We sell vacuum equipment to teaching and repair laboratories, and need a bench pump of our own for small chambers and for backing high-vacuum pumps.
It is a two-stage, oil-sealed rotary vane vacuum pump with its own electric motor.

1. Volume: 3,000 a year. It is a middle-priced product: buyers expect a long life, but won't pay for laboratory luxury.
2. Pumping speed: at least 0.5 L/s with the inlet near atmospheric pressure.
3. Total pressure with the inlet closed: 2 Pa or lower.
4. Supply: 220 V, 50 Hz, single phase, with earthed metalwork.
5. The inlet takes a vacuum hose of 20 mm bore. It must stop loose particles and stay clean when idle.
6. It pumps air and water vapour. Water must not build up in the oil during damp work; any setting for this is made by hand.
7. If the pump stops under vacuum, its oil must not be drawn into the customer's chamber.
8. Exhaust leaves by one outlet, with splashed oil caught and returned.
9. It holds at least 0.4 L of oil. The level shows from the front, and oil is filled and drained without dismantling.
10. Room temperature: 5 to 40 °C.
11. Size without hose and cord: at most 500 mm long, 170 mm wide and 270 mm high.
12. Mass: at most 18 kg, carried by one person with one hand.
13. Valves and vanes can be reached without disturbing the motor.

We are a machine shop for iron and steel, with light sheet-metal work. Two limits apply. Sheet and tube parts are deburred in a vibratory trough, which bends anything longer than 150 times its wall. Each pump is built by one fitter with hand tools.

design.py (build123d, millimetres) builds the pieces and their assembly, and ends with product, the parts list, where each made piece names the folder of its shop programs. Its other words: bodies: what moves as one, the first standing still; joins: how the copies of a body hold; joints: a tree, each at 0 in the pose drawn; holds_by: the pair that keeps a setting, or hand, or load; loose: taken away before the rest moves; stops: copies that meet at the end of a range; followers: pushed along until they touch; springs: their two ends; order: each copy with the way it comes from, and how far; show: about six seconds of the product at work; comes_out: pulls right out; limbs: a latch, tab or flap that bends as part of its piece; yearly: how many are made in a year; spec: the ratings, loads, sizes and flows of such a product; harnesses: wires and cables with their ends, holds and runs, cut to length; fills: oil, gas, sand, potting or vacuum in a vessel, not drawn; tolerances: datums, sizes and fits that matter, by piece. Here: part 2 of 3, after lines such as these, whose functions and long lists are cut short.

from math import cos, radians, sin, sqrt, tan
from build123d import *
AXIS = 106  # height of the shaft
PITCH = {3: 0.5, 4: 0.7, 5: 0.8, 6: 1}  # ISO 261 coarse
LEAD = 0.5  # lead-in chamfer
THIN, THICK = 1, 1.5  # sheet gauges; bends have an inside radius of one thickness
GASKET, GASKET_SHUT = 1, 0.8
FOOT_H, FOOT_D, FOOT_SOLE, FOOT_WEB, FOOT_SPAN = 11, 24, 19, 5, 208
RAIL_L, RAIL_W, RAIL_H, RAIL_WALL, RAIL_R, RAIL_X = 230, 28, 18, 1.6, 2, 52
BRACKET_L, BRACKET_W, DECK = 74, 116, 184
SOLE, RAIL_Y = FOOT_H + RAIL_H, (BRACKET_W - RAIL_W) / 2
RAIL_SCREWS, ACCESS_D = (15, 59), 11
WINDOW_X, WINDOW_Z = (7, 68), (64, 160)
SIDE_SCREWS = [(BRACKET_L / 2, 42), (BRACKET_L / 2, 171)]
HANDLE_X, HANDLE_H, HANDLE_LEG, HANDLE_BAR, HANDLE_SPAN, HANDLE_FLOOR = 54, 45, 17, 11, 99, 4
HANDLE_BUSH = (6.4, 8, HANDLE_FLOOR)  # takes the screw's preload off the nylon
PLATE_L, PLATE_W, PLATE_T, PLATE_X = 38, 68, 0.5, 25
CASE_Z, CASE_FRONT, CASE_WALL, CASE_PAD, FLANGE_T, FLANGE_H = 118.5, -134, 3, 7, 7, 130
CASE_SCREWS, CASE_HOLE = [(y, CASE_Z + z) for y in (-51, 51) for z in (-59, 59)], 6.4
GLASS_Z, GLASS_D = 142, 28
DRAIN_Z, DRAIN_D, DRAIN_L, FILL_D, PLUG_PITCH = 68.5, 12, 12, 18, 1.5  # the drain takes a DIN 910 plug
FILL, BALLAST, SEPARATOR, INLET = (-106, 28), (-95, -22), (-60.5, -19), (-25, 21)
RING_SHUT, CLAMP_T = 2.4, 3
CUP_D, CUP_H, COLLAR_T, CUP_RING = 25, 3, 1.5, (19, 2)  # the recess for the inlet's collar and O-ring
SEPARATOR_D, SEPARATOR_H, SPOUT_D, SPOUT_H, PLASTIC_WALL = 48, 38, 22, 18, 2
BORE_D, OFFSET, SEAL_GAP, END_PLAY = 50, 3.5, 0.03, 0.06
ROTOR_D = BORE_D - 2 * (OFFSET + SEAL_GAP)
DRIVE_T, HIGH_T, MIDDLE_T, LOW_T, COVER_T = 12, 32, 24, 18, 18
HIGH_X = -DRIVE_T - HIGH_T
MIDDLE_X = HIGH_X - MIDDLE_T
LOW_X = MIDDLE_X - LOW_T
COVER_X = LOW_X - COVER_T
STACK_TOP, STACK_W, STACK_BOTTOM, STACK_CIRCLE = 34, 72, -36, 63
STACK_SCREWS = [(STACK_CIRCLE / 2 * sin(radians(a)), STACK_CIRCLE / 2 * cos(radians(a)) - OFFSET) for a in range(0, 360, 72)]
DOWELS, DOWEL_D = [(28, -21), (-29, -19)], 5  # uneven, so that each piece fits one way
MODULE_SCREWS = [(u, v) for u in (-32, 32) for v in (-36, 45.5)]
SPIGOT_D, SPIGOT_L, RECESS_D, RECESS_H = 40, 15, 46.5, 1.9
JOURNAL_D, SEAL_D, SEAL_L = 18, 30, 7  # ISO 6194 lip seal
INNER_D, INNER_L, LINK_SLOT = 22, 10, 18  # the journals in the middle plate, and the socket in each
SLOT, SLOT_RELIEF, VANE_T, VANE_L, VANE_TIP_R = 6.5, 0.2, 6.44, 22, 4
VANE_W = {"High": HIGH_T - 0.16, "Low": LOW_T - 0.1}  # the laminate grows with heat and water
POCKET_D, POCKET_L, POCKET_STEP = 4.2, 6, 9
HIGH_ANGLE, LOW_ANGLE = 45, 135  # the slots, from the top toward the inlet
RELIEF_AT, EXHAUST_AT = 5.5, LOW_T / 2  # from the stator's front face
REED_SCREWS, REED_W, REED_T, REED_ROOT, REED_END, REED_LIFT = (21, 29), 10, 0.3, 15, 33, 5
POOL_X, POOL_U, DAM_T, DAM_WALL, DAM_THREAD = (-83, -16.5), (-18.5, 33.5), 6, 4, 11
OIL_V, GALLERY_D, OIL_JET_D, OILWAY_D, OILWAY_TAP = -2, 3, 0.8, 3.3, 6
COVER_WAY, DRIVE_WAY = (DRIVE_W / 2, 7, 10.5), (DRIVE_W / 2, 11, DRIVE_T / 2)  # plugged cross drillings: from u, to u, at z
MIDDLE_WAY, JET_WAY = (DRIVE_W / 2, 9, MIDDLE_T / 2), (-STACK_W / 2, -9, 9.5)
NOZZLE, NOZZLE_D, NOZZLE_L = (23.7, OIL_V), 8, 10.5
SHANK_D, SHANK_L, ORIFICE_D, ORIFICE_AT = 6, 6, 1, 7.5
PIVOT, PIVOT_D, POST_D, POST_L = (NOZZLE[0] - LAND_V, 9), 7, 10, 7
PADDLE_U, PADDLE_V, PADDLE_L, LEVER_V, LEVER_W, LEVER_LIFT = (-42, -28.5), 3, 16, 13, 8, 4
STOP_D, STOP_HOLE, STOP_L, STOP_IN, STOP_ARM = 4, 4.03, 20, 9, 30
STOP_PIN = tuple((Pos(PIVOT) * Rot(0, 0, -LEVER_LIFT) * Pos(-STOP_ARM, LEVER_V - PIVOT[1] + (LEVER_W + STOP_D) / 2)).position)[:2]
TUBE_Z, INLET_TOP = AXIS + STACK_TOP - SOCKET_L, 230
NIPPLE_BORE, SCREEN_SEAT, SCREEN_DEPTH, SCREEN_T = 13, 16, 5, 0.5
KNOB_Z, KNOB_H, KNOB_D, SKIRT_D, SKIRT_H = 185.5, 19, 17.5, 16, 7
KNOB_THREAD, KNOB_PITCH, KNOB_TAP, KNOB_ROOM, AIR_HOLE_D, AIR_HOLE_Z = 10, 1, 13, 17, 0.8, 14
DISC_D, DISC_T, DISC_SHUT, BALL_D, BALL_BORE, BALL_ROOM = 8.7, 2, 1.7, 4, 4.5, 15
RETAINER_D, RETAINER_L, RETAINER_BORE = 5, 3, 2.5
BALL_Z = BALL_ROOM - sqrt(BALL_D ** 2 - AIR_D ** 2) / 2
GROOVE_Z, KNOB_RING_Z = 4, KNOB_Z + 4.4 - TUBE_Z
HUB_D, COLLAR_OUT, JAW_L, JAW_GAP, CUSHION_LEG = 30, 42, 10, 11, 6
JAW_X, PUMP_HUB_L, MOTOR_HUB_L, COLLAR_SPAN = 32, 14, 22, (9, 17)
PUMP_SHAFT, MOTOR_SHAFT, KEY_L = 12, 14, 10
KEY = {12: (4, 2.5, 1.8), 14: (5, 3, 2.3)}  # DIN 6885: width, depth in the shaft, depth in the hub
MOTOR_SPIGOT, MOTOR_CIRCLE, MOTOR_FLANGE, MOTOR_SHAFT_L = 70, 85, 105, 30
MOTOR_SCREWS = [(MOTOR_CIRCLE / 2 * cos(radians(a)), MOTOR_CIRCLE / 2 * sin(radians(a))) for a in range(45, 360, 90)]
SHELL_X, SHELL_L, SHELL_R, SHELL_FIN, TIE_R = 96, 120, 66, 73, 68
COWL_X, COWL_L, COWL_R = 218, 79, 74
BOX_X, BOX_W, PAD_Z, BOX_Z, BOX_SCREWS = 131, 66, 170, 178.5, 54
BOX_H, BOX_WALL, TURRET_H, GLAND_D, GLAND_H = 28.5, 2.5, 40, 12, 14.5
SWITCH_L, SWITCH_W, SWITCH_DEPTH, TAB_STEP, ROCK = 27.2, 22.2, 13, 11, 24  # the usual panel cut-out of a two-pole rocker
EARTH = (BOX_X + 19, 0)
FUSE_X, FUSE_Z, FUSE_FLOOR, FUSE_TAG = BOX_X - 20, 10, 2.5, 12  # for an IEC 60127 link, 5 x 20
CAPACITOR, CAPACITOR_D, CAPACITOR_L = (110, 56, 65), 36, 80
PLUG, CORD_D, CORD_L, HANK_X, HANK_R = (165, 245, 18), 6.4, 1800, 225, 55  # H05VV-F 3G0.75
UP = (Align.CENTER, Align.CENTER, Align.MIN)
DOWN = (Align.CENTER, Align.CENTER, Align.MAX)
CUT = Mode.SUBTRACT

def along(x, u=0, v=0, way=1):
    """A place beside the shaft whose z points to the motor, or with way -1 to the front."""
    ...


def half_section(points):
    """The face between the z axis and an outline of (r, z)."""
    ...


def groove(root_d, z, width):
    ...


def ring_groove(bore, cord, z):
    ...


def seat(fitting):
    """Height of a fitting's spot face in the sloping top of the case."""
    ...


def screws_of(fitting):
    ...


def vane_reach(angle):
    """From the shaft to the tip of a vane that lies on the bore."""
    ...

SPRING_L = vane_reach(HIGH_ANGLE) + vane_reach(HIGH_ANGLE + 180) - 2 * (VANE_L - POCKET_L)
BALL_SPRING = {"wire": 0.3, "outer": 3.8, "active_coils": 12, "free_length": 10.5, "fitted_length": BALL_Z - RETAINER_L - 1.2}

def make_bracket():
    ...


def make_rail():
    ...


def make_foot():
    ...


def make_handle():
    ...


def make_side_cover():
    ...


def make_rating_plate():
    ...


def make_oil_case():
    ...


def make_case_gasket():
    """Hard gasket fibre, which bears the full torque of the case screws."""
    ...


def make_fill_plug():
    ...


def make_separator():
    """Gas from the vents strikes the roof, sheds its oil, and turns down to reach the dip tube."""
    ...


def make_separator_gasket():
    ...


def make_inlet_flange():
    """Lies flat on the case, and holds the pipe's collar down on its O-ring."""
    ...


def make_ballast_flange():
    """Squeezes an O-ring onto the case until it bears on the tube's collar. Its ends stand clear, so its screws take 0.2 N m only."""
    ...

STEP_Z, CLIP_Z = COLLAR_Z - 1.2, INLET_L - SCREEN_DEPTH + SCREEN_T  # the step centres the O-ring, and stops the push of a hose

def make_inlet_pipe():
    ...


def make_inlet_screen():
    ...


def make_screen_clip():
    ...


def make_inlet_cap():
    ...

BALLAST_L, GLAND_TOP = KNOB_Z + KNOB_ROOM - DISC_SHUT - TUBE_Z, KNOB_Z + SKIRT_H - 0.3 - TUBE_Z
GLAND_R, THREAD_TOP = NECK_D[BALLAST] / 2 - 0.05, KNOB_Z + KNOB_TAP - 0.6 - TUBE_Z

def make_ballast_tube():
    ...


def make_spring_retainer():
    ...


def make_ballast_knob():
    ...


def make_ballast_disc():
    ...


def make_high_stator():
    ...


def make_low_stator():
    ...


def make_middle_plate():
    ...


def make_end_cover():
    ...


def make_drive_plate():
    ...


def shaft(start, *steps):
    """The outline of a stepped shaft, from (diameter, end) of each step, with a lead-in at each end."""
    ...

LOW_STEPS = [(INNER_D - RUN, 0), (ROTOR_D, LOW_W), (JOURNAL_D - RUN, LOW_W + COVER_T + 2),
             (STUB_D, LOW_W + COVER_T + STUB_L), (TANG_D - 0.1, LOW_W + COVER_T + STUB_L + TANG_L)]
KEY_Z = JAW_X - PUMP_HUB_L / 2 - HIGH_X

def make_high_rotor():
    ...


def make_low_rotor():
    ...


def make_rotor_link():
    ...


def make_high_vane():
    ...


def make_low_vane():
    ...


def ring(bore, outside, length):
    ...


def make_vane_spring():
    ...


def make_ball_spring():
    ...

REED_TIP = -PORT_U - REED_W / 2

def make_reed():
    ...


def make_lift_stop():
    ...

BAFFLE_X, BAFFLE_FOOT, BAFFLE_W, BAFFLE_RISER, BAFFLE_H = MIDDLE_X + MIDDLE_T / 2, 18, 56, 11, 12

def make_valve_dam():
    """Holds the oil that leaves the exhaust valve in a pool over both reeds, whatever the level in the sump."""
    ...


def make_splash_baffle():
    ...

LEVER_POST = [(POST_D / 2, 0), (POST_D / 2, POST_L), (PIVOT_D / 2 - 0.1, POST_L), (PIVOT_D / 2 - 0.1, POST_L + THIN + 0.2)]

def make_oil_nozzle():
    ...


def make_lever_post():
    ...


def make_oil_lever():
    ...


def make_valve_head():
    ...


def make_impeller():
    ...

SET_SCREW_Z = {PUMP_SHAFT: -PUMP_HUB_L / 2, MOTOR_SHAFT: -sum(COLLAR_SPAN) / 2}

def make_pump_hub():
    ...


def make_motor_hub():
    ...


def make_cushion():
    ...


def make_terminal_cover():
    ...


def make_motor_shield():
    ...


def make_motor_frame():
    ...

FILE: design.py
def make_motor_cowl():
    with BuildPart() as cowl:
        Cylinder(COWL_R, COWL_L, align=UP)
        fillet(cowl.edges().sort_by(Axis.Z)[-1], 42)
        offset(amount=-1, openings=cowl.faces().sort_by(Axis.Z)[0])
        with Locations((0, 0, COWL_L)), GridLocations(9, 9, 7, 7):  # air inlet
            Box(7, 7, 10, mode=CUT)
        with BuildSketch(Plane.XY.offset(SHELL_X + SHELL_L - COWL_X)):  # rear shield and its lugs
            Circle(SHELL_R)
            with PolarLocations(COWL_R - 5.5, 3, 90):
                Rectangle(10, 10)
        extrude(amount=15)
    return cowl.part


def make_motor_shaft():
    width, depth, _ = KEY[MOTOR_SHAFT]
    with BuildPart() as spindle:
        revolve(half_section(shaft(-MOTOR_SHAFT_L, (MOTOR_SHAFT, SHELL_X - BRACKET_L - 0.1))), Axis.Z)
        with BuildSketch(Plane.YZ.offset(MOTOR_SHAFT / 2 - depth)), Locations((0, -MOTOR_SHAFT_L / 2)):
            SlotOverall(22, width, rotation=90)
        extrude(amount=width)
    return spindle.part


def make_motor_box():
    with BuildPart() as base:
        with BuildSketch():
            RectangleRounded(BOX_W, BOX_W, 3)
            RectangleRounded(BOX_W - 6, 42, 3, mode=CUT)
            RectangleRounded(42, BOX_W - 6, 3, mode=CUT)
            with GridLocations(BOX_SCREWS, BOX_SCREWS, 2, 2):
                Circle(2, mode=CUT)
        extrude(amount=BOX_Z - PAD_Z)
    return base.part


def make_motor_capacitor():
    """It comes wired to the auxiliary winding, through the foot of its housing."""
    with BuildPart() as can:
        Cylinder(CAPACITOR_D / 2, CAPACITOR_L, align=UP)
        fillet(can.edges().filter_by(GeomType.CIRCLE), 3)
        with BuildSketch(Plane((0, 0, CAPACITOR_L / 2), x_dir=(0, 0, 1), z_dir=-Vector(CAPACITOR[1:]))):
            RectangleRounded(CAPACITOR_L - 8, 20, 3)
        extrude(amount=21)
    return can.part


# ---- Bought: small parts

def make_switch():
    with BuildPart() as switch:
        with BuildSketch():
            RectangleRounded(SWITCH_L + 3, SWITCH_W + 3, 1.5)
        extrude(amount=2)
        Box(SWITCH_L - 0.2, SWITCH_W - 0.2, SWITCH_DEPTH, align=DOWN)
        with BuildSketch(Plane.XZ), Locations((0, -BOX_WALL)):  # snap-in barbs
            Trapezoid(SWITCH_L + 1, 5, 80, rotation=180, align=(Align.CENTER, Align.MIN))
        extrude(amount=4, both=True)
        with Locations((0, 0, 2)):
            Box(SWITCH_L - 2, SWITCH_W - 2, 9, align=DOWN, mode=CUT)
        with Locations((0, 0, -SWITCH_DEPTH)), GridLocations(TAB_STEP, TAB_STEP, 2, 2):
            Box(0.8, 4.8, 7, align=DOWN)
    return switch.part


def make_rocker():
    with BuildPart() as rocker:
        with BuildSketch(Plane.XZ):
            Polygon((-11, -1), (0, -3), (10.5, -3), (11, 2.5), (0, 4), (-9, 7), align=None)
        extrude(amount=SWITCH_W / 2 - 1.05, both=True)
    return rocker.part


def make_fuse():
    with BuildPart() as link:
        Cylinder(2.6, 20, rotation=(90, 0, 0))
    return link.part


def make_fuse_holder():
    with BuildPart() as holder:
        Box(9, 2 * FUSE_TAG + 2, 6, align=UP)
        for step, width, length, height in ((15, 6, 4.5, FUSE_Z + 1.6), (2 * FUSE_TAG, 2.8, 0.5, FUSE_Z)):  # brass clips and solder tags, in one with the base
            with GridLocations(0, step, 1, 2):
                Box(width, length, height, align=UP)
        add(Pos(0, 0, FUSE_Z) * make_fuse(), mode=CUT)
        with Locations((0, 0, 6)):
            CounterBoreHole(1.6, 3, 6 - FUSE_FLOOR)
    return holder.part


def make_gland():
    with BuildPart() as gland:
        revolve(half_section([(6, -8), (6, 5.5), (8.4, 5.5), (8.4, 16), (7.9, 17.5), (6, 22)]), Axis.Z)
        with BuildSketch():
            RegularPolygon(7.5, 6, major_radius=False)
        extrude(amount=3.5)
        Hole(CORD_D / 2)
    return gland.part


def make_mains_plug():
    with BuildPart() as plug:
        revolve(half_section([(4.5, 0), (6, 16), (13, 24), (PLUG[2], 34), (PLUG[2], 44)]), Axis.Z)
        with Locations((0, 0, 44)), PolarLocations(8, 3, 90):  # three flat pins
            Box(6.3, 1.5, 18, align=UP)
    return plug.part


def make_sight_glass_rim():
    with BuildPart() as rim:
        Cylinder(16, 2, align=UP)
        fillet(rim.edges().sort_by(Axis.Z)[-1], 1.5)
        Cylinder(GLASS_D / 2 + 0.04, 7.5, align=DOWN)
        groove(*ring_groove(GLASS_D, 2, -4.5))
        Hole(12.5, 2)
        Hole(11, 6.5)
        with PolarLocations(7.5, 4):  # oil reaches the window through the reflector
            Hole(1.75)
    return rim.part


def make_sight_glass_window():
    with BuildPart() as pane:
        Cylinder(12.5, 2, align=DOWN)
    return pane.part


def make_drain_plug():
    with BuildPart() as plug:
        revolve(half_section(shaft(-DRAIN_L, (DRAIN_D, 0), (17, 3))), Axis.Z)
        with BuildSketch():
            RegularPolygon(6.5, 6, major_radius=False)
        extrude(amount=9)
        chamfer(plug.edges().group_by(Axis.Z)[-1], LEAD)
    return plug.part


def make_shaft_seal():
    """Two sprung lips, back to back, hold pressure either way."""
    with BuildPart() as seal:
        Cylinder(SEAL_D / 2 + 0.1, SEAL_L, align=UP)
        lips = [(1.5, 0), (-0.3, 1.5), (1, SEAL_L / 2), (-0.3, SEAL_L - 1.5), (1.5, SEAL_L)]
        revolve(half_section([(JOURNAL_D / 2 + r, z) for r, z in lips]), Axis.Z, mode=CUT)
    return seal.part


def make_key():
    with BuildPart() as key:
        with BuildSketch(Plane.YZ):
            SlotOverall(KEY_L, KEY[PUMP_SHAFT][0], rotation=90)
        extrude(amount=KEY[PUMP_SHAFT][0])
    return key.part


def cap_screw(d, length):
    head, key = {4: (7, 3), 5: (8.5, 4), 6: (10, 5)}[d]
    with BuildPart() as screw:
        revolve(half_section(shaft(-length, (d, 0), (head, d))), Axis.Z)
        with BuildSketch(Plane.XY.offset(d)):
            RegularPolygon(key / 2, 6, major_radius=False)
        extrude(amount=-0.55 * d, mode=CUT)
    return screw.part


def pan_screw(d, length):
    head, height = {3: (5.6, 2.4), 4: (8, 3.1), 5: (9.5, 3.7)}[d]
    with BuildPart() as screw:
        Cylinder(head / 2, height, align=UP)
        fillet(screw.edges().sort_by(Axis.Z)[-1], 0.55 * height)
        with Locations((0, 0, height)), PolarLocations(0, 2, angular_range=180):
            Box(d, d / 5, height, mode=CUT)
        if length:
            Cylinder(d / 2, length, align=DOWN)
    return screw.part


def set_screw(length):
    with BuildPart() as screw:
        revolve(half_section(shaft(-length, (4, 0))), Axis.Z)
        with BuildSketch():
            RegularPolygon(1, 6, major_radius=False)
        extrude(amount=-2.5, mode=CUT)
    return screw.part


def nut(d, flats, height, dome=0):
    with BuildPart() as hexagon:
        if dome:
            Cylinder(flats / 2 - 0.2, dome, align=UP)
            fillet(hexagon.edges().sort_by(Axis.Z)[-1], flats / 2 - 0.4)
        with BuildSketch():
            RegularPolygon(flats / 2, 6, major_radius=False)
        extrude(amount=height)
        Hole(d / 2, height + 3)
    return hexagon.part


def dowel(d, length):
    with BuildPart() as pin:
        revolve(half_section(shaft(0, (d, length))), Axis.Z)
    return pin.part


def o_ring(bore, cord):
    return Torus((bore + cord) / 2, cord / 2)


# ---- Places

def turning(x, angle, way=1):
    """On the shaft, with y along a slot that stands at angle from the top."""
    return along(x, way=way) * Rot(0, 0, -way * angle)


def vane_place(x, angle):
    return turning(x, angle) * Pos(0, vane_reach(angle), 0)


def on_stack(x, lift=0):
    return Pos(x, 0, AXIS + STACK_TOP + lift) * Rot(0, 0, 90)


def set_screw_place(bore, length):
    width, depth, _ = KEY[bore]
    return Pos(bore / 2 - depth + width + length, 0, SET_SCREW_Z[bore]) * Rot(0, 90, 0)


STAGES = {"High": (HIGH_X + HIGH_T / 2, HIGH_ANGLE), "Low": (LOW_X + LOW_T / 2, LOW_ANGLE)}
SPRING_PLACES = [vane_place(*stage) * Pos(0, POCKET_L - VANE_L, z) * Rot(90, 0, 0)
                 for stage in STAGES.values() for z in (-POCKET_STEP / 2, POCKET_STEP / 2)]
REED_X = (HIGH_X + RELIEF_AT, LOW_X + EXHAUST_AT)
OILWAY_PLUGS = [Plane((x + z, u, AXIS + OIL_V), z_dir=(0, u, 0)).location * Pos(0, 0, -0.5)
                for x, (u, _, z) in ((-DRIVE_T, DRIVE_WAY), (COVER_X, COVER_WAY), (MIDDLE_X, MIDDLE_WAY), (MIDDLE_X, JET_WAY))]
FEET = [(RAIL_X + x, y) for y in (-RAIL_Y, RAIL_Y) for x in (-FOOT_SPAN / 2, FOOT_SPAN / 2)]
WASHER = (4.3, 9, 0.8)  # ISO 7089
BONDED_SEAL = (12.7, 18, 1.5)
SERRATED = {4: (4.3, 8, 0.5), 6: (6.4, 11, 0.7)}  # DIN 6798; they bite through paint, and so earth the pump through the motor

if __name__ == "__main__":
    high_rotor = turning(HIGH_X + END_PLAY / 2, HIGH_ANGLE)
    low_rotor = turning(MIDDLE_X - END_PLAY / 2, LOW_ANGLE, -1)
    impeller = low_rotor * Pos(0, 0, LOW_STEPS[3][1])
    pump_hub = turning(JAW_X, HIGH_ANGLE)
    motor_hub = turning(JAW_X + JAW_GAP, HIGH_ANGLE, -1)
    post = along(COVER_X, *PIVOT, -1)
    washers = [impeller * Pos(0, 0, THICK), post * Pos(0, 0, LEVER_POST[-1][1])]
    glass, drain = (along(CASE_FRONT, 0, z - AXIS, -1) for z in (GLASS_Z, DRAIN_Z))
    gland = Pos(BOX_X, -BOX_W / 2, BOX_Z + GLAND_H) * Rot(90, 0, 0)
    motor_heads = [*[along(SHELL_X - 9, way=-1) * place for place in PolarLocations(TIE_R, 3, 30)],
                   *[along(COWL_X + 7) * place * Rot(0, 90, 0) for place in PolarLocations(COWL_R, 3, 90)]]
    pad_heads = [Pos(x, side * (BOX_W / 2 + 1), PAD_Z - 3.2) * Rot(-90 * side, 0, 0) for x in (100, 151) for side in (-1, 1)]
    rail, foot, reed, lift_stop, plate = make_rail(), make_foot(), make_reed(), make_lift_stop(), make_rating_plate()
    side_cover = make_side_cover()
    high_vane, low_vane, vane_spring = make_high_vane(), make_low_vane(), make_vane_spring()
    m4x8, m4x16, m6x16, m6x20, pan_m4x8 = cap_screw(4, 8), cap_screw(4, 16), cap_screw(6, 16), cap_screw(6, 20), pan_screw(4, 8)

    assembly = Compound(children=[
        Pos() * make_bracket(),  # Bracket-1
        *[Pos(RAIL_X, y, FOOT_H + RAIL_H / 2) * rail for y in (-RAIL_Y, RAIL_Y)],  # Rail
        *[Pos(x, y, SOLE - RAIL_WALL) * Rot(180, 0, 0) * cap_screw(6, 12) for y in (-RAIL_Y, RAIL_Y) for x in RAIL_SCREWS],  # Rail screw
        *[Pos(at) * foot for at in FEET],  # Foot
        *[Pos(*at, FOOT_H - FOOT_WEB) * Rot(180, 0, 0) * pan_screw(5, 12) for at in FEET],  # Foot screw
        *[Pos(*at, FOOT_H + RAIL_WALL) * nut(5, 8, 4, dome=10) for at in FEET],  # Dome nut
        Pos(HANDLE_X, 0, DECK) * make_handle(),  # Handle-1
        *[Pos(HANDLE_X, y, DECK) * ring(*HANDLE_BUSH) for y in (-HANDLE_SPAN / 2, HANDLE_SPAN / 2)],  # Handle bush
        *[Pos(HANDLE_X, y, DECK + HANDLE_FLOOR) * m6x16 for y in (-HANDLE_SPAN / 2, HANDLE_SPAN / 2)],  # Handle screw
        Pos(PLATE_X, 0, DECK) * plate,  # Rating plate-1
        *[Pos(BRACKET_L / 2, side * BRACKET_W / 2, (SOLE + DECK) / 2) * Rot(-90 * side, 0, 0) * side_cover for side in (1, -1)],  # Side cover
        *[Pos(x, side * (BRACKET_W / 2 + THICK), z) * Rot(-90 * side, 0, 0) * pan_m4x8 for side in (1, -1) for x, z in SIDE_SCREWS],  # Side screw

        along(-DRIVE_T) * make_drive_plate(),  # Drive plate-1
        along(HIGH_X) * make_high_stator(),  # High stator-1
        along(MIDDLE_X) * make_middle_plate(),  # Middle plate-1
        along(LOW_X) * make_low_stator(),  # Low stator-1
        along(COVER_X) * make_end_cover(),  # End cover-1
        *[along(HIGH_X + (HIGH_T - 45) / 2, *at) * dowel(DOWEL_D, 45) for at in DOWELS],  # High dowel
        *[along(LOW_X + (LOW_T - 30) / 2, *at) * dowel(DOWEL_D, 30) for at in DOWELS],  # Low dowel
        *[along(COVER_X, *at, -1) * cap_screw(5, 100) for at in STACK_SCREWS],  # Stack screw
        *[along(-DRIVE_T, *at, -1) * m6x20 for at in MODULE_SCREWS],  # Module screw
        along(RECESS_H / 2) * o_ring(SPIGOT_D, 2.5),  # Spigot O-ring-1
        *[along(x) * make_shaft_seal() for x in (SPIGOT_L - SEAL_L, COVER_X)],  # Shaft seal
        *[place * set_screw(4) for place in OILWAY_PLUGS],  # Oilway plug
        high_rotor * make_high_rotor(),  # High rotor-1
        low_rotor * make_low_rotor(),  # Low rotor-1
        turning(BAFFLE_X, HIGH_ANGLE) * make_rotor_link(),  # Rotor link-1
        *[vane_place(STAGES["High"][0], HIGH_ANGLE + a) * high_vane for a in (0, 180)],  # High vane
        *[vane_place(STAGES["Low"][0], LOW_ANGLE + a) * low_vane for a in (0, 180)],  # Low vane
        *[place * vane_spring for place in SPRING_PLACES],  # Vane spring
        *[on_stack(x) * reed for x in REED_X],  # Reed
        *[on_stack(x, REED_T) * lift_stop for x in REED_X],  # Lift stop
        *[on_stack(x, REED_T + THICK) * Pos(u, 0) * m4x8 for x in REED_X for u in REED_SCREWS],  # Reed screw
        on_stack(BAFFLE_X) * make_valve_dam(),  # Valve dam-1
        on_stack(BAFFLE_X, DAM_T) * make_splash_baffle(),  # Splash baffle-1
        *[on_stack(BAFFLE_X, DAM_T + THIN) * Pos(u, 0) * m4x16 for u in REED_SCREWS],  # Baffle screw
        impeller * make_impeller(),  # Impeller-1
        along(COVER_X, *NOZZLE, -1) * Rot(0, 0, -90) * make_oil_nozzle(),  # Oil nozzle-1
        post * make_lever_post(),  # Lever post-1
        along(COVER_X - POST_L - 0.1) * make_oil_lever(),  # Oil lever-1
        along(COVER_X - ORIFICE_AT - 0.1, PIVOT[0], OIL_V) * Rot(0, -90, 90) * make_valve_head(),  # Valve head-1
        along(COVER_X + STOP_IN, *STOP_PIN, -1) * dowel(STOP_D, STOP_L),  # Stop pin-1
        *[place * ring(*WASHER) for place in washers],  # Small washer
        washers[0] * Pos(0, 0, WASHER[2]) * m4x8,  # Impeller screw-1
        washers[1] * Pos(0, 0, WASHER[2]) * m4x16,  # Post screw-1

        high_rotor * Pos(PUMP_SHAFT / 2 - KEY[PUMP_SHAFT][1], 0, KEY_Z) * make_key(),  # Key-1
        pump_hub * make_pump_hub(),  # Pump hub-1
        pump_hub * set_screw_place(PUMP_SHAFT, 6) * set_screw(6),  # Pump set screw-1
        pump_hub * Pos(0, 0, 0.2) * make_cushion(),  # Cushion-1
        motor_hub * make_motor_hub(),  # Motor hub-1
        motor_hub * set_screw_place(MOTOR_SHAFT, 12) * set_screw(12),  # Motor set screw-1
        turning(BRACKET_L, HIGH_ANGLE + 180) * make_motor_shaft(),  # Motor shaft-1
        along(BRACKET_L) * make_motor_shield(),  # Motor shield-1
        along(SHELL_X) * make_motor_frame(),  # Motor frame-1
        along(COWL_X) * make_motor_cowl(),  # Motor cowl-1
        Pos(BOX_X, 0, PAD_Z) * make_motor_box(),  # Motor box-1
        along(*CAPACITOR) * make_motor_capacitor(),  # Motor capacitor-1
        Pos(SHELL_X + SHELL_L - PLATE_L / 2 - 2, 0, PAD_Z) * plate,  # Motor plate-1
        *[place * pan_screw(4, 0) for place in motor_heads],  # Motor screw head
        *[place * pan_screw(3, 0) for place in pad_heads],  # Motor pad head
        *[along(WINDOW_X[1], *at, -1) * ring(*SERRATED[6]) for at in MOTOR_SCREWS],  # Mounting washer
        *[along(WINDOW_X[1] - SERRATED[6][2], *at, -1) * m6x16 for at in MOTOR_SCREWS],  # Mounting screw
        Pos(BOX_X, 0, BOX_Z) * make_terminal_cover(),  # Terminal cover-1
        *[Pos(BOX_X, 0, BOX_Z + BOX_WALL) * place * pan_m4x8 for place in GridLocations(BOX_SCREWS, BOX_SCREWS, 2, 2)],  # Cover screw
        Pos(BOX_X, 0, BOX_Z + TURRET_H) * make_switch(),  # Switch-1
        Pos(BOX_X, 0, BOX_Z + TURRET_H + 1) * make_rocker(),  # Rocker-1
        gland * make_gland(),  # Gland-1
        gland * Pos(0, 0, -3.4) * Rot(180, 0, 0) * nut(GLAND_D, 17, 4.5),  # Gland nut-1
        Pos(*EARTH, PAD_Z) * ring(*SERRATED[4]),  # Earth lock washer-1
        Pos(*EARTH, PAD_Z + 1.3) * pan_m4x8,  # Earth screw-1
        Pos(FUSE_X, 0, PAD_Z) * make_fuse_holder(),  # Fuse holder-1
        Pos(FUSE_X, 0, PAD_Z + FUSE_FLOOR) * pan_screw(3, 8),  # Holder screw-1
        Pos(FUSE_X, 0, PAD_Z + FUSE_Z) * make_fuse(),  # Fuse-1
        Pos(PLUG) * Rot(0, -90, 0) * make_mains_plug(),  # Mains plug-1

        along(-GASKET_SHUT, 0, CASE_Z - AXIS) * make_case_gasket(),  # Case gasket-1
        Pos(-GASKET_SHUT, 0, CASE_Z) * make_oil_case(),  # Oil case-1
        along(-GASKET_SHUT - FLANGE_T, CASE_SCREWS[0][0], CASE_SCREWS[0][1] - AXIS, -1) * ring(*SERRATED[6]),  # Case washer-1
        *[along(-GASKET_SHUT - FLANGE_T - lift, y, z - AXIS, -1) * m6x20 for (y, z), lift in zip(CASE_SCREWS, (SERRATED[6][2], 0, 0, 0))],  # Case screw
        glass * make_sight_glass_rim(),  # Sight glass rim-1
        glass * make_sight_glass_window(),  # Sight glass window-1
        glass * Pos(0, 0, -4.5) * o_ring(24.5, 2),  # Sight glass O-ring-1
        drain * ring(*BONDED_SEAL),  # Drain washer-1
        drain * Pos(0, 0, BONDED_SEAL[2]) * make_drain_plug(),  # Drain plug-1
        Pos(*FILL, seat(FILL) + RING_SHUT / 2) * o_ring(FILL_D, 3),  # Fill O-ring-1
        Pos(*FILL, seat(FILL) + RING_SHUT) * make_fill_plug(),  # Fill plug-1
        Pos(*SEPARATOR, seat(SEPARATOR)) * make_separator_gasket(),  # Separator gasket-1
        Pos(*SEPARATOR, seat(SEPARATOR) + GASKET_SHUT) * make_separator(),  # Separator-1
        *[Pos(*at, seat(SEPARATOR) + GASKET_SHUT + SEPARATOR_H) * pan_screw(4, 45) for at in screws_of(SEPARATOR)],  # Separator screw
        Pos(*INLET, TUBE_Z) * make_inlet_pipe(),  # Inlet pipe-1
        Pos(*INLET, TUBE_Z + GROOVE_Z) * o_ring(12.5, 2),  # Inlet foot O-ring-1
        Pos(*INLET, seat(INLET) - (CUP_H + COLLAR_T) / 2) * o_ring(*CUP_RING),  # Inlet O-ring-1
        Pos(*INLET, seat(INLET)) * make_inlet_flange(),  # Inlet flange-1
        Pos(*INLET, INLET_TOP - SCREEN_DEPTH) * make_inlet_screen(),  # Inlet screen-1
        Pos(*INLET, TUBE_Z + CLIP_Z) * make_screen_clip(),  # Screen clip-1
        Pos(*INLET, INLET_TOP) * make_inlet_cap(),  # Inlet cap-1
        Pos(*BALLAST, TUBE_Z) * make_ballast_tube(),  # Ballast tube-1
        Pos(*BALLAST, TUBE_Z) * make_spring_retainer(),  # Spring retainer-1
        Pos(*BALLAST, TUBE_Z + RETAINER_L) * make_ball_spring(),  # Ball spring-1
        Pos(*BALLAST, TUBE_Z + BALL_Z) * Sphere(BALL_D / 2),  # Check ball-1
        Pos(*BALLAST, TUBE_Z + GROOVE_Z) * o_ring(7.5, 1.5),  # Ballast foot O-ring-1
        Pos(*BALLAST, seat(BALLAST) + RING_SHUT / 2) * o_ring(13.5, 3),  # Ballast O-ring-1
        Pos(*BALLAST, seat(BALLAST) + RING_SHUT) * make_ballast_flange(),  # Ballast flange-1
        Pos(*BALLAST, TUBE_Z + KNOB_RING_Z) * o_ring(9.5, 1.5),  # Knob O-ring-1
        Pos(*BALLAST, KNOB_Z) * make_ballast_knob(),  # Ballast knob-1
        Pos(*BALLAST, KNOB_Z + KNOB_ROOM - DISC_T) * make_ballast_disc(),  # Ballast disc-1
        *[Pos(*at, seat(tube) + lift + CLAMP_T) * pan_screw(4, 12) for tube, lift in ((INLET, 0), (BALLAST, RING_SHUT)) for at in screws_of(tube)],  # Flange screw
    ])


# ---- The product

def copies(name, count, first=1):
    return [f"{name}-{k}" for k in range(first, first + count)]


def put(names, way=None, travel=30):
    return {"put": [names] if isinstance(names, str) else names, **({"from": way, "travel": travel} if way else {})}


def thread(d, pitch, start, end, male=False):
    return {"male": male, "d": d, "pitch": pitch, "from": list(start), "to": list(end)}


def way_of(place, local):
    return list((place * Pos(local)).position - place.position)


def pocket(stage, angle):
    """A point in the gas between a rotor and its bore."""
    return list((turning(STAGES[stage][0], angle) * Pos(0, (ROTOR_D / 2 + vane_reach(angle)) / 2)).position)


FRONT, REAR, NEAR, FAR, ABOVE, BELOW = [-1, 0, 0], [1, 0, 0], [0, -1, 0], [0, 1, 0], [0, 0, 1], [0, 0, -1]
SLOT_WAY = {f"{stage} vane-{k + 1}": way_of(turning(x, angle + 180 * k), (0, 1, 0)) for stage, (x, angle) in STAGES.items() for k in (0, 1)}
REACH = {f"{stage} vane-{k + 1}": vane_reach(angle + 180 * k) for stage, (_, angle) in STAGES.items() for k in (0, 1)}
KEY_WAY = way_of(turning(0, HIGH_ANGLE), (1, 0, 0))
PAINT, IRON, STEEL, FREE, RUBBER = "#b4b6ba paint", "cast iron", "alloy steel 42CrMo4", "free-cutting steel 11SMnPb30", "rubber NBR"
STACK = ["Drive plate", "High stator", "Middle plate", "Low stator", "End cover"]
MADE = {
    "Bracket": (IRON, PAINT), "Rail": ("mild steel S235", PAINT), "Foot": (RUBBER, "black rubber"),
    "Handle": ("PA6-GF30", "black plastic"), "Rating plate": ("aluminium 5052-H32", "aluminium"), "Side cover": ("steel DC01", PAINT),
    **{name: (IRON, "cast iron") for name in STACK},
    **{name: (STEEL, "steel") for name in ("High rotor", "Low rotor", "Rotor link")},
    **{name: ("phenolic laminate", "#7a4a26 plastic") for name in ("High vane", "Low vane")},
    **{name: ("spring steel", "steel") for name in ("Vane spring", "Ball spring", "Reed")},  # the reeds are bought photo-etched to their drawing
    **{name: ("steel DC01", "steel") for name in ("Lift stop", "Splash baffle", "Impeller")},
    **{name: ("aluminium 5052-H32", "aluminium") for name in ("Oil lever", "Valve dam")},
    **{name: ("brass C360", "brass") for name in ("Oil nozzle", "Lever post", "Spring retainer")},
    "Case gasket": ("pressboard", "#2e2a28 card"),
    **{name: (RUBBER, "black rubber") for name in ("Valve head", "Cushion", "Separator gasket", "Inlet cap", "Ballast disc")},
    **{name: (FREE, "nickel") for name in ("Pump hub", "Motor hub", "Inlet pipe", "Ballast tube", "Ballast knob")},
    **{name: ("mild steel S235", "nickel") for name in ("Inlet flange", "Ballast flange")},
    "Oil case": ("aluminium A380", PAINT), "Fill plug": ("PP", "white plastic"), "Separator": ("PP", "#f1edd8 plastic"),
    "Terminal cover": ("PA6 V0", "black plastic"),
}
# Thread lock goes on the screws that turn, are short, or clamp through gaskets or plastics: impeller, set, post, reed, baffle, rail,
# foot, case, handle, flange and separator screws. On the last two, and on the oilway plugs, it also seals the thread.
# Case screw-1 stays dry and earths the oil case: its thread, and the flange under its serrated washer, are masked from paint
STANDARD = {
    "Rail screw": "ISO4762 M6x12", "Foot screw": "ISO7045 M5x12", "Dome nut": "DIN1587 M5", "Handle screw": "ISO4762 M6x16",
    "Side screw": "ISO7045 M4x8", "High dowel": "ISO2338 5x45", "Low dowel": "ISO2338 5x30", "Stack screw": "ISO4762 M5x100",
    "Module screw": "ISO4762 M6x20", "Reed screw": "ISO4762 M4x8", "Baffle screw": "ISO4762 M4x16", "Stop pin": "ISO2338 4x20",
    "Small washer": "ISO7089 M4", "Impeller screw": "ISO4762 M4x8", "Post screw": "ISO4762 M4x16",
    "Pump set screw": "ISO4026 M4x6", "Motor set screw": "ISO4026 M4x12", "Oilway plug": "ISO4026 M4x4",
    "Mounting screw": "ISO4762 M6x16", "Cover screw": "ISO7045 M4x8", "Gland": "GLAND M12", "Earth screw": "ISO7045 M4x8",
    "Case screw": "ISO4762 M6x20", "Separator screw": "ISO7045 M4x45", "Flange screw": "ISO7045 M4x12", "Check ball": "BALL 4",
    "Spigot O-ring": "ORING 40x2.5", "Sight glass O-ring": "ORING 24.5x2", "Fill O-ring": "ORING 18x3",
    "Inlet foot O-ring": "ORING 12.5x2", "Inlet O-ring": "ORING 19x2", "Ballast foot O-ring": "ORING 7.5x1.5",
    "Ballast O-ring": "ORING 13.5x3", "Knob O-ring": "ORING 9.5x1.5", "Holder screw": "ISO7045 M3x8",
}
MOTOR = "capacitor motor IEC 71 B14, 220 V 180 W 1400 rpm, anticlockwise at the shaft, with fan and thermal protector"
SWITCH, GLASS = "two-pole rocker switch 250 V 10 A", "press-in oil sight glass 28"
PIECES = {
    **{name: {"folder": name.lower().replace(" ", "_"), "material": material, "finish": finish} for name, (material, finish) in MADE.items()},
    **{name: {"bought": standard} for name, standard in STANDARD.items()},
    "Motor frame": {"bought": MOTOR, "material": "aluminium", "finish": "aluminium", "grams": 4700,
                    "threads": [thread(d, PITCH[d], *[(0, PAD_Z - AXIS - h, x - SHELL_X) for h in (0, 10)]) for d, x in ((4, EARTH[0]), (3, FUSE_X))]},
    "Motor shield": {"bought": MOTOR, "material": "aluminium", "finish": "black paint", "grams": 500,
                     "threads": [thread(6, 1, (*at, 0), (*at, 12)) for at in MOTOR_SCREWS]},
    "Motor box": {"bought": MOTOR, "material": "aluminium", "finish": "black paint", "grams": 30,
                  "threads": [thread(4, 0.7, at.position + (0, 0, BOX_Z - PAD_Z), at.position) for at in GridLocations(BOX_SCREWS, BOX_SCREWS, 2, 2)]},
    "Motor cowl": {"bought": MOTOR, "material": "steel", "finish": "black paint", "grams": 600},
    "Motor shaft": {"bought": MOTOR, "material": "steel", "finish": "steel", "grams": 65},
    "Motor capacitor": {"bought": MOTOR, "material": "PP", "finish": "black plastic", "grams": 80},
    "Motor plate": {"bought": MOTOR, "material": "aluminium", "finish": "white paint", "grams": 3},
    "Motor screw head": {"bought": MOTOR, "material": "steel", "finish": "brass", "grams": 1},
    "Motor pad head": {"bought": MOTOR, "material": "steel", "finish": "brass", "grams": 0.4},
    "Switch": {"bought": SWITCH, "material": "PA6", "finish": "black plastic", "grams": 10},
    "Rocker": {"bought": SWITCH, "material": "PA6", "finish": "black plastic", "grams": 2},
    "Fuse holder": {"bought": "chassis fuse holder 5 x 20, 250 V 6.3 A", "material": "PA6", "finish": "black plastic", "grams": 3},
    "Fuse": {"bought": "ceramic time-lag fuse 5 x 20, 250 V 4 A", "material": "ceramic", "finish": "white plastic", "grams": 1},
    "Gland nut": {"bought": "gland lock nut M12x1.5", "material": "PA6", "finish": "black plastic", "grams": 1,
                  "threads": [thread(GLAND_D, 1.5, (0, 0, 0), (0, 0, 4.5))]},
    "Mains plug": {"bought": "moulded earthed mains plug 250 V 10 A", "material": "PVC", "finish": "black plastic", "grams": 40},
    "Sight glass rim": {"bought": GLASS, "material": "aluminium", "finish": "aluminium", "grams": 7},
    "Sight glass window": {"bought": GLASS, "material": "glass", "finish": "clear", "grams": 2.5},
    "Drain plug": {"bought": "hexagon collar plug DIN 910 M12x1.5", "material": "steel", "finish": "zinc steel", "grams": 20,
                   "threads": [thread(DRAIN_D, PLUG_PITCH, (0, 0, 0), (0, 0, -12), male=True)]},
    "Drain washer": {"bought": "bonded seal M12, steel and NBR, 12.7 x 18 x 1.5", "material": "steel", "finish": "blackened steel", "grams": 1.2},
    "Shaft seal": {"bought": "FKM twin-spring lip seal DC 18 x 30 x 7", "material": "rubber FKM", "finish": "black rubber", "grams": 6},
    "Inlet screen": {"bought": "stainless wire mesh disc 15.7, 0.2 openings", "material": "stainless steel 304", "finish": "stainless steel", "grams": 0.3},
    "Screen clip": {"bought": "internal circlip DIN 472 16 x 1", "material": "stainless spring steel 301", "finish": "stainless steel", "grams": 0.6, "flexible": True},
    "Handle bush": {"bought": "steel compression limiter 6.4 x 8 x 4", "material": "steel", "finish": "zinc steel", "grams": 0.6},
    "Earth lock washer": {"bought": "serrated lock washer DIN 6798 A4.3", "material": "steel", "finish": "zinc steel", "grams": 0.2},
    "Mounting washer": {"bought": "serrated lock washer DIN 6798 A6.4", "material": "steel", "finish": "zinc steel", "grams": 0.4},
    "Case washer": {"bought": "serrated lock washer DIN 6798 A6.4", "material": "steel", "finish": "zinc steel", "grams": 0.4},
    "Key": {"bought": "parallel key DIN 6885 A 4x4x10", "material": "steel", "finish": "steel", "grams": 1.2},
}
PIECES["Bracket"]["inside"] = "#4a3a36 paint"
PIECES["Reed"]["flexible"] = True
PIECES["Fill plug"]["threads"] = [thread(FILL_D, PLUG_PITCH, (0, 0, -RING_SHUT), (0, 0, -10), male=True)]
PIECES["Oil case"]["threads"] = [thread(FILL_D, PLUG_PITCH, *[(FILL[0] + GASKET_SHUT, FILL[1], seat(FILL) - CASE_Z - h) for h in (0, 5)])]
PIECES["Ballast tube"]["threads"] = [thread(KNOB_THREAD, KNOB_PITCH, (0, 0, THREAD_TOP), (0, 0, GLAND_TOP + 1.5), male=True)]
PIECES["Ballast knob"]["threads"] = [thread(KNOB_THREAD, KNOB_PITCH, (0, 0, SKIRT_H), (0, 0, KNOB_TAP))]
for names, finish in ((("Case screw", "Mounting screw", "Handle screw"), "blackened steel"), (("Gland",), "black plastic"),
                      (("Separator screw", "Flange screw", "Cover screw"), "brass")):
    for name in names:
        PIECES[name]["finish"] = finish

MOTOR_COPIES = [*[f"Motor {part}-1" for part in ("frame", "shield", "cowl", "shaft", "box", "capacitor", "plate")],
                *copies("Motor screw head", 6), *copies("Motor pad head", 4)]


def loaded_rotor(stage, k):
    """A rotor with its springs and vanes."""
    vanes = copies(f"{stage} vane", 2)
    return {"group": f"{stage} rotor", "steps": [
        put(f"{stage} rotor-1"),
        put(vanes[0], SLOT_WAY[vanes[0]]), put(copies("Vane spring", 2, 2 * k - 1), SLOT_WAY[vanes[1]], 45), put(vanes[1], SLOT_WAY[vanes[1]])]}


ORDER = [
    put("Bracket-1"),
    *[step for k in (1, 2) for step in (
        {"group": f"rail {k}", "steps": [put(f"Rail-{k}"), put(copies("Foot", 2, 2 * k - 1), BELOW),
                                         put(copies("Foot screw", 2, 2 * k - 1), BELOW), put(copies("Dome nut", 2, 2 * k - 1), ABOVE)]},
        put(f"@rail {k}", BELOW), put(copies("Rail screw", 2, 2 * k - 1), BELOW, 40))],
    loaded_rotor("High", 1), loaded_rotor("Low", 2),
    {"group": "high stator", "steps": [put("High stator-1"), put(copies("High dowel", 2), FRONT, 50)]},
    {"group": "low stator", "steps": [put("Low stator-1"), put(copies("Low dowel", 2), FRONT, 40)]},
    {"group": "lever", "steps": [put("Oil lever-1"), put("Valve head-1", FAR)]},
    {"group": "cover", "steps": [put("End cover-1"), put(["Shaft seal-2", "Oil nozzle-1", "Stop pin-1"], FRONT)]},
    {"group": "module", "steps": [
        put("Drive plate-1"), put("Shaft seal-1", REAR), put("@High rotor", FRONT, 60), put("@high stator", FRONT, 60),
        put("Middle plate-1", FRONT), put("Rotor link-1", FRONT), put("@Low rotor", FRONT), put("@low stator", FRONT, 70),
        put("@cover", FRONT, 40), put(copies("Stack screw", 5), FRONT, 110), put(copies("Oilway plug", 3), FAR), put("Oilway plug-4", NEAR),
        put(copies("Reed", 2), ABOVE), put(copies("Lift stop", 2), ABOVE), put(copies("Reed screw", 4), ABOVE),
        put("Lever post-1", FRONT), put("@lever", FRONT), put("Small washer-2", FRONT), put("Post screw-1", FRONT),
        put("Impeller-1", FRONT), put("Small washer-1", FRONT), put("Impeller screw-1", FRONT),
        put("Key-1", KEY_WAY), put("Pump hub-1", REAR), put("Pump set screw-1", KEY_WAY), put("Spigot O-ring-1", REAR, 50)]},
    put("@module", FRONT, 60), put(copies("Module screw", 3), FRONT, 130), put("Valve dam-1", ABOVE), put("Module screw-4", FRONT, 130),
    put("Splash baffle-1", ABOVE), put(copies("Baffle screw", 2), ABOVE), put("Cushion-1", REAR, 60),
    {"group": "motor", "steps": [put(MOTOR_COPIES), put("Motor hub-1", FRONT), put("Motor set screw-1", [-k for k in KEY_WAY])]},
    put("@motor", REAR, 60),
    *[{"put": [f"Mounting {part}-{k + 1}"], "path": [[-20, 0, 0], [0, 50 if u > 0 else -50, 0]]}
      for part in ("washer", "screw") for k, (u, _) in enumerate(MOTOR_SCREWS)],
    {"group": "glass", "steps": [put(["Sight glass rim-1", "Sight glass window-1"]), put("Sight glass O-ring-1", REAR)]},
    {"group": "case", "steps": [put("Oil case-1"), put("@glass", FRONT), put("Drain washer-1", FRONT), put("Drain plug-1", FRONT)]},
    put("Case gasket-1", FRONT, 140), put("@case", FRONT, 140), put("Case washer-1", FRONT, 150), put(copies("Case screw", 4), FRONT, 150),
    {"group": "inlet", "steps": [put("Inlet pipe-1"), put("Inlet O-ring-1", BELOW, 60), put("Inlet foot O-ring-1", BELOW)]},

    {"group": "ballast", "steps": [put("Ballast tube-1"), put("Ballast foot O-ring-1", BELOW), put("Check ball-1", BELOW),
                                   put("Ball spring-1", BELOW), put("Spring retainer-1", BELOW)]},
    put("@inlet", ABOVE, 60), put("@ballast", ABOVE, 60), put("Ballast O-ring-1", ABOVE, 60),
    put(["Inlet flange-1", "Ballast flange-1"], ABOVE, 60), put(copies("Flange screw", 4), ABOVE), put("Knob O-ring-1", ABOVE),
    {"group": "knob", "steps": [put("Ballast knob-1"), put("Ballast disc-1", BELOW)]},
    put("@knob", ABOVE), put("Inlet screen-1", ABOVE), put("Screen clip-1", ABOVE), put("Inlet cap-1", ABOVE),
    put("Separator gasket-1", ABOVE), put("Separator-1", ABOVE), put(copies("Separator screw", 2), ABOVE, 60),
    put("Fill O-ring-1", ABOVE), put("Fill plug-1", ABOVE),
    put("Side cover-1", FAR), put(copies("Side screw", 2), FAR),
    put("Side cover-2", NEAR), put(copies("Side screw", 2, 3), NEAR), put("Rating plate-1", ABOVE),
    put("Handle-1", ABOVE), put(copies("Handle bush", 2), ABOVE, 60), put(copies("Handle screw", 2), ABOVE, 70),
    {"group": "hood", "steps": [put("Terminal cover-1"), put("Gland-1", NEAR), {"put": ["Gland nut-1"], "path": [[0, 8, 0], [0, 0, -40]]},
                                put(["Switch-1", "Rocker-1"], ABOVE)]},
    put("Fuse holder-1", ABOVE), put("Holder screw-1", ABOVE), put("Fuse-1", ABOVE),
    put("Mains plug-1", ABOVE),  # it comes moulded on the cord
    put("Earth lock washer-1", ABOVE), put("Earth screw-1", ABOVE), put("@hood", ABOVE), put(copies("Cover screw", 4), ABOVE),
]

# The cord's live goes through the fuse, then with the neutral through the two-pole switch to the motor; its earth goes to the frame.
TAB_Z, CORD_Z = BOX_Z + TURRET_H - SWITCH_DEPTH, BOX_Z + GLAND_H
TABS = {"L in": (-1, -1), "N in": (-1, 1), "L out": (1, -1), "N out": (1, 1)}
TAB_ENDS = {name: {"on": "Switch-1", "by": "spade 4.8", "at": [BOX_X + i * TAB_STEP / 2, j * TAB_STEP / 2, TAB_Z - 0.5], "out": BELOW}
            for name, (i, j) in TABS.items()}
FUSE_IN, FUSE_OUT = ({"on": "Fuse holder-1", "by": "solder", "at": [FUSE_X, y, PAD_Z + FUSE_Z], "out": ABOVE} for y in (FUSE_TAG, -FUSE_TAG))
HANK = [[HANK_X + HANK_R * sin(radians(a)), PLUG[1] + HANK_R * (cos(radians(a)) - 1), 28 - a / 52] for a in range(0, 1261, 45)]
HARNESSES = [
    {"name": "Mains cord", "after": "Earth screw-1",
     "ends": {"plug": {"on": "Mains plug-1", "by": "mould", "at": list(PLUG), "out": REAR},
              "jacket": {"by": "strip", "at": [BOX_X, -21, CORD_Z], "along": FAR},
              "fuse": FUSE_IN, "N in": TAB_ENDS["N in"],
              "earth": {"on": "Earth screw-1", "by": "ring M4", "at": [*EARTH, PAD_Z + 0.5], "out": FRONT, "row": ABOVE}},
     "holds": {"gland": {"by": "Gland-1", "at": [BOX_X, -BOX_W / 2 - 7, CORD_Z], "along": FAR}},
     "runs": [["plug", CORD_L, *HANK, [130, 135, 6], [92, 105, 50], [84, 78, 125], [84, 45, 168], [84, 0, 180], [82, -45, 190], [95, -72, 192], [118, -76, CORD_Z], "gland", 19, "jacket"],
              ["jacket", 70, [BOX_X - 2, -4, 183], [BOX_X - 14, 2, 194], [FUSE_X, 8, 197], "fuse"], ["jacket", 60, [BOX_X, 10, 188], [BOX_X - 4, 14, 177], "N in"],
              ["jacket", 90, [BOX_X + 1, -4, 188], [BOX_X + 1, 16, 180], [BOX_X - 10, 14, 173], [BOX_X - 10, 0, 172], "earth"]],
     "cables": [{"kind": "3x0.75 cable", "d": CORD_D, "from": "plug", "to": "jacket",
                 "cores": [["L", "1", "1", "brown", 1.6], ["N", "2", "2", "blue", 1.6], ["PE", "3", "3", "green-yellow", 0]]}],
     "wires": [["L", "jacket.1", "fuse.1", "0.75 mm2 brown", 1.6], ["N", "jacket.2", "N in.1", "0.75 mm2 blue", 1.6],
               ["PE", "jacket.3", "earth.1", "0.75 mm2 green-yellow"]]},
    {"name": "Fused live", "after": "Earth screw-1", "ends": {"fuse": FUSE_OUT, "L in": TAB_ENDS["L in"]},
     "runs": [["fuse", 75, [FUSE_X + 3, -FUSE_TAG, 198], [BOX_X - 12, -14, 184], [BOX_X - 8, -10, 176], "L in"]],
     "wires": [["L fused", "fuse.1", "L in.1", "0.75 mm2 brown", 1.6]]},
    *[{"name": f"Motor lead {lead}", "after": "Earth screw-1",
       "ends": {lead: {"on": "Motor frame-1", "by": "lead", "at": [BOX_X + 22, y, PAD_Z], "out": ABOVE}, tab: TAB_ENDS[tab]},
       "runs": [[lead, 80, [BOX_X + 18, y, 198], [BOX_X + 12, 1.4 * y, 184], [BOX_X + 7, y, 176], tab]], "wires": [[lead, f"{tab}.1", f"{lead}.1", f"0.5 mm2 {colour}", 1.6]]}
      for lead, tab, y, colour in (("U1", "L out", -12, "red"), ("U2", "N out", 12, "black"))],
]


def stage_limits(stage, length):
    """The sizes that set a stage's seal gap, end play and vane play."""
    width, end, land, chamber = length - END_PLAY, VANE_W[stage] / 2, [0, STACK_BOTTOM + 4], [0, -OFFSET, length / 2]
    journals = [[JOURNAL_D / 2, 0, length + 5], [INNER_D / 2, 0, -INNER_L / 2]]
    return {f"{stage} stator": {"datums": [[*land, 0], chamber],
                                "features": [{"at": chamber, "size": "H6", "ra": 0.4}, {"at": [*land, length], "place": 0.01}]},
            f"{stage} rotor": {"datums": [[JOURNAL_D, 0, 0], journals[0]],
                               "features": [{"at": [ROTOR_D / 2, 0, width / 2], "size": "h6", "ra": 0.4}, {"at": [JOURNAL_D, 0, width], "place": 0.01},
                                            *[{"at": at, "size": "h5", "ra": 0.4} for at in journals],
                                            *[{"at": [side * SLOT / 2, JOURNAL_D, width / 2], "place": 0.012} for side in (-1, 1)]]},
            f"{stage} vane": {"datums": [[-VANE_T / 2, -VANE_L / 2, 0], [0, -VANE_L / 2, -end]],
                              "features": [{"at": at, "place": 0.012} for at in ([VANE_T / 2, -VANE_L / 2, 0], [0, -VANE_L / 2, end])]}}


SPOUT_TOP = seat(SEPARATOR) + GASKET_SHUT + SEPARATOR_H + SPOUT_H

product = {
    "name": "Two-stage rotary vane vacuum pump",
    "yearly": 3000,
    "pieces": PIECES,
    "bodies": {
        "frame": ["Bracket-1"],
        # The link has 0.1 of play, the cushion flexes, and the springs slide with their vanes
        "rotor": ["High rotor-1", "Low rotor-1", "Rotor link-1",
                  "Impeller-1", "Small washer-1", "Impeller screw-1", "Key-1",
                  "Pump hub-1", "Pump set screw-1", "Cushion-1", "Motor hub-1", "Motor set screw-1", "Motor shaft-1", *copies("Vane spring", 4)],
        **{name: [name] for name in REACH},
        "lever": ["Oil lever-1", "Valve head-1"], "knob": ["Ballast knob-1", "Ballast disc-1"],
        "ball": ["Check ball-1"], "cap": ["Inlet cap-1"], "rocker": ["Rocker-1"]},
    "joins": [
        ["Shaft seal-1", "Drive plate-1", "press"], ["Shaft seal-2", "End cover-1", "press"], ["Spring retainer-1", "Ballast tube-1", "press"],
        *[[pin, f"{stage} stator-1", "press"] for stage in STAGES for pin in copies(f"{stage} dowel", 2)],
        ["Oil nozzle-1", "End cover-1", "press"], ["Stop pin-1", "End cover-1", "glue"], ["Valve head-1", "Oil lever-1", "snap"],
        ["Sight glass rim-1", "Oil case-1", "press"], ["Ballast disc-1", "Ballast knob-1", "glue"], ["Screen clip-1", "Inlet pipe-1", "snap"],
        ["Rating plate-1", "Bracket-1", "glue"], ["Switch-1", "Terminal cover-1", "snap"], ["Fuse-1", "Fuse holder-1", "snap"]],
    "joints": [
        {"name": "shaft", "type": "hinge", "on": "frame", "moves": "rotor", "at": [0, 0, AXIS], "axis": FRONT},
        *[{"name": name, "type": "slide", "on": "rotor", "moves": name, "at": [STAGES[name.split()[0]][0], 0, AXIS], "axis": SLOT_WAY[name],
           "range": [vane_reach(0) - reach, vane_reach(180) - reach]} for name, reach in REACH.items()],
        {"name": "oil valve", "type": "hinge", "on": "frame", "moves": "lever", "at": [COVER_X - POST_L, PIVOT[0], AXIS + PIVOT[1]],
         "axis": FRONT, "range": [0, LEVER_LIFT], "holds_by": "load"},
        {"name": "ballast", "type": "screw", "on": "frame", "moves": "knob", "at": [*BALLAST, KNOB_Z], "axis": ABOVE, "pitch": KNOB_PITCH,
         "range": [0, 360 * SKIRT_H / KNOB_PITCH], "comes_out": True, "holds_by": ["Knob O-ring-1", "Ballast knob-1"]},
        {"name": "check valve", "type": "slide", "on": "frame", "moves": "ball", "at": [*BALLAST, TUBE_Z + BALL_Z], "axis": BELOW,
         "range": [0, 1.5], "holds_by": "load"},  # the air lifts it less than this; it is stopped only by its spring going solid
        {"name": "cap", "type": "slide", "on": "frame", "moves": "cap", "at": [*INLET, INLET_TOP], "axis": ABOVE, "range": [0, 35], "loose": True},
        {"name": "switch", "type": "hinge", "on": "frame", "moves": "rocker", "at": [BOX_X, 0, BOX_Z + TURRET_H + 1], "axis": NEAR,
         "range": [0, ROCK], "holds_by": ["Rocker-1", "Switch-1"]}],
    "stops": [{"joint": "oil valve", "at": 0, "between": ["Valve head-1", "Oil nozzle-1"]},
              {"joint": "oil valve", "at": LEVER_LIFT, "between": ["Oil lever-1", "Stop pin-1"]},
              {"joint": "ballast", "at": 0, "between": ["Ballast disc-1", "Ballast tube-1"]}],
    "followers": [{"joint": name, "between": [name, f"{name.split()[0]} stator-1"], "toward": 1} for name in REACH],
    "limbs": [{"name": name, "of": f"Reed-{k + 1}", "box": [[REED_TIP - 1, -REED_W, -1], [REED_ROOT - 1, REED_W, 1]],
               "at": [REED_X[k], REED_ROOT - 1, AXIS + STACK_TOP + REED_T / 2], "axis": FRONT, "range": [0, REED_LIFT]}
              for k, name in enumerate(("relief valve", "exhaust valve"))],
    "springs": [*[{"copy": f"Vane spring-{k + 1}", "from": [f"{stage} vane-1", list(place.position)],
                   "to": [f"{stage} vane-2", list((place * Pos(0, 0, SPRING_L)).position)]}
                  for k, (stage, place) in enumerate(zip(("High", "High", "Low", "Low"), SPRING_PLACES))],
                {"copy": "Ball spring-1", "from": ["frame", [*BALLAST, TUBE_Z + RETAINER_L]],
                 "to": ["ball", [*BALLAST, TUBE_Z + RETAINER_L + BALL_SPRING["fitted_length"]]]}],
    "harnesses": HARNESSES,
    "order": ORDER,
    "tolerances": {**stage_limits("High", HIGH_T), **stage_limits("Low", LOW_T), "Oil case": {"datums": [[0, 0, FLANGE_H / 2 - 3]]},
                   **{name: {"features": [{"at": [0, 0, 15], "size": "H5", "ra": 0.4}]} for name in STACK[::2]},
                   "together": [list(pair) for pair in zip(STACK, STACK[1:])]},
    "fills": [{"in": "Oil case-1", "of": "mineral oil", "litres": 0.5}],
    "show": [{"move": {"cap": 35}, "seconds": 0.7}, {"move": {"switch": ROCK}, "seconds": 0.3},
             {"move": {"shaft": 360, "oil valve": LEVER_LIFT, "exhaust valve": REED_LIFT}, "seconds": 1, "steady": True},
             {"move": {"shaft": 1080, "ballast": 720, "check valve": 1}, "seconds": 2, "steady": True},
             {"move": {"shaft": 1800, "ballast": 0, "check valve": 0}, "seconds": 2, "steady": True}],
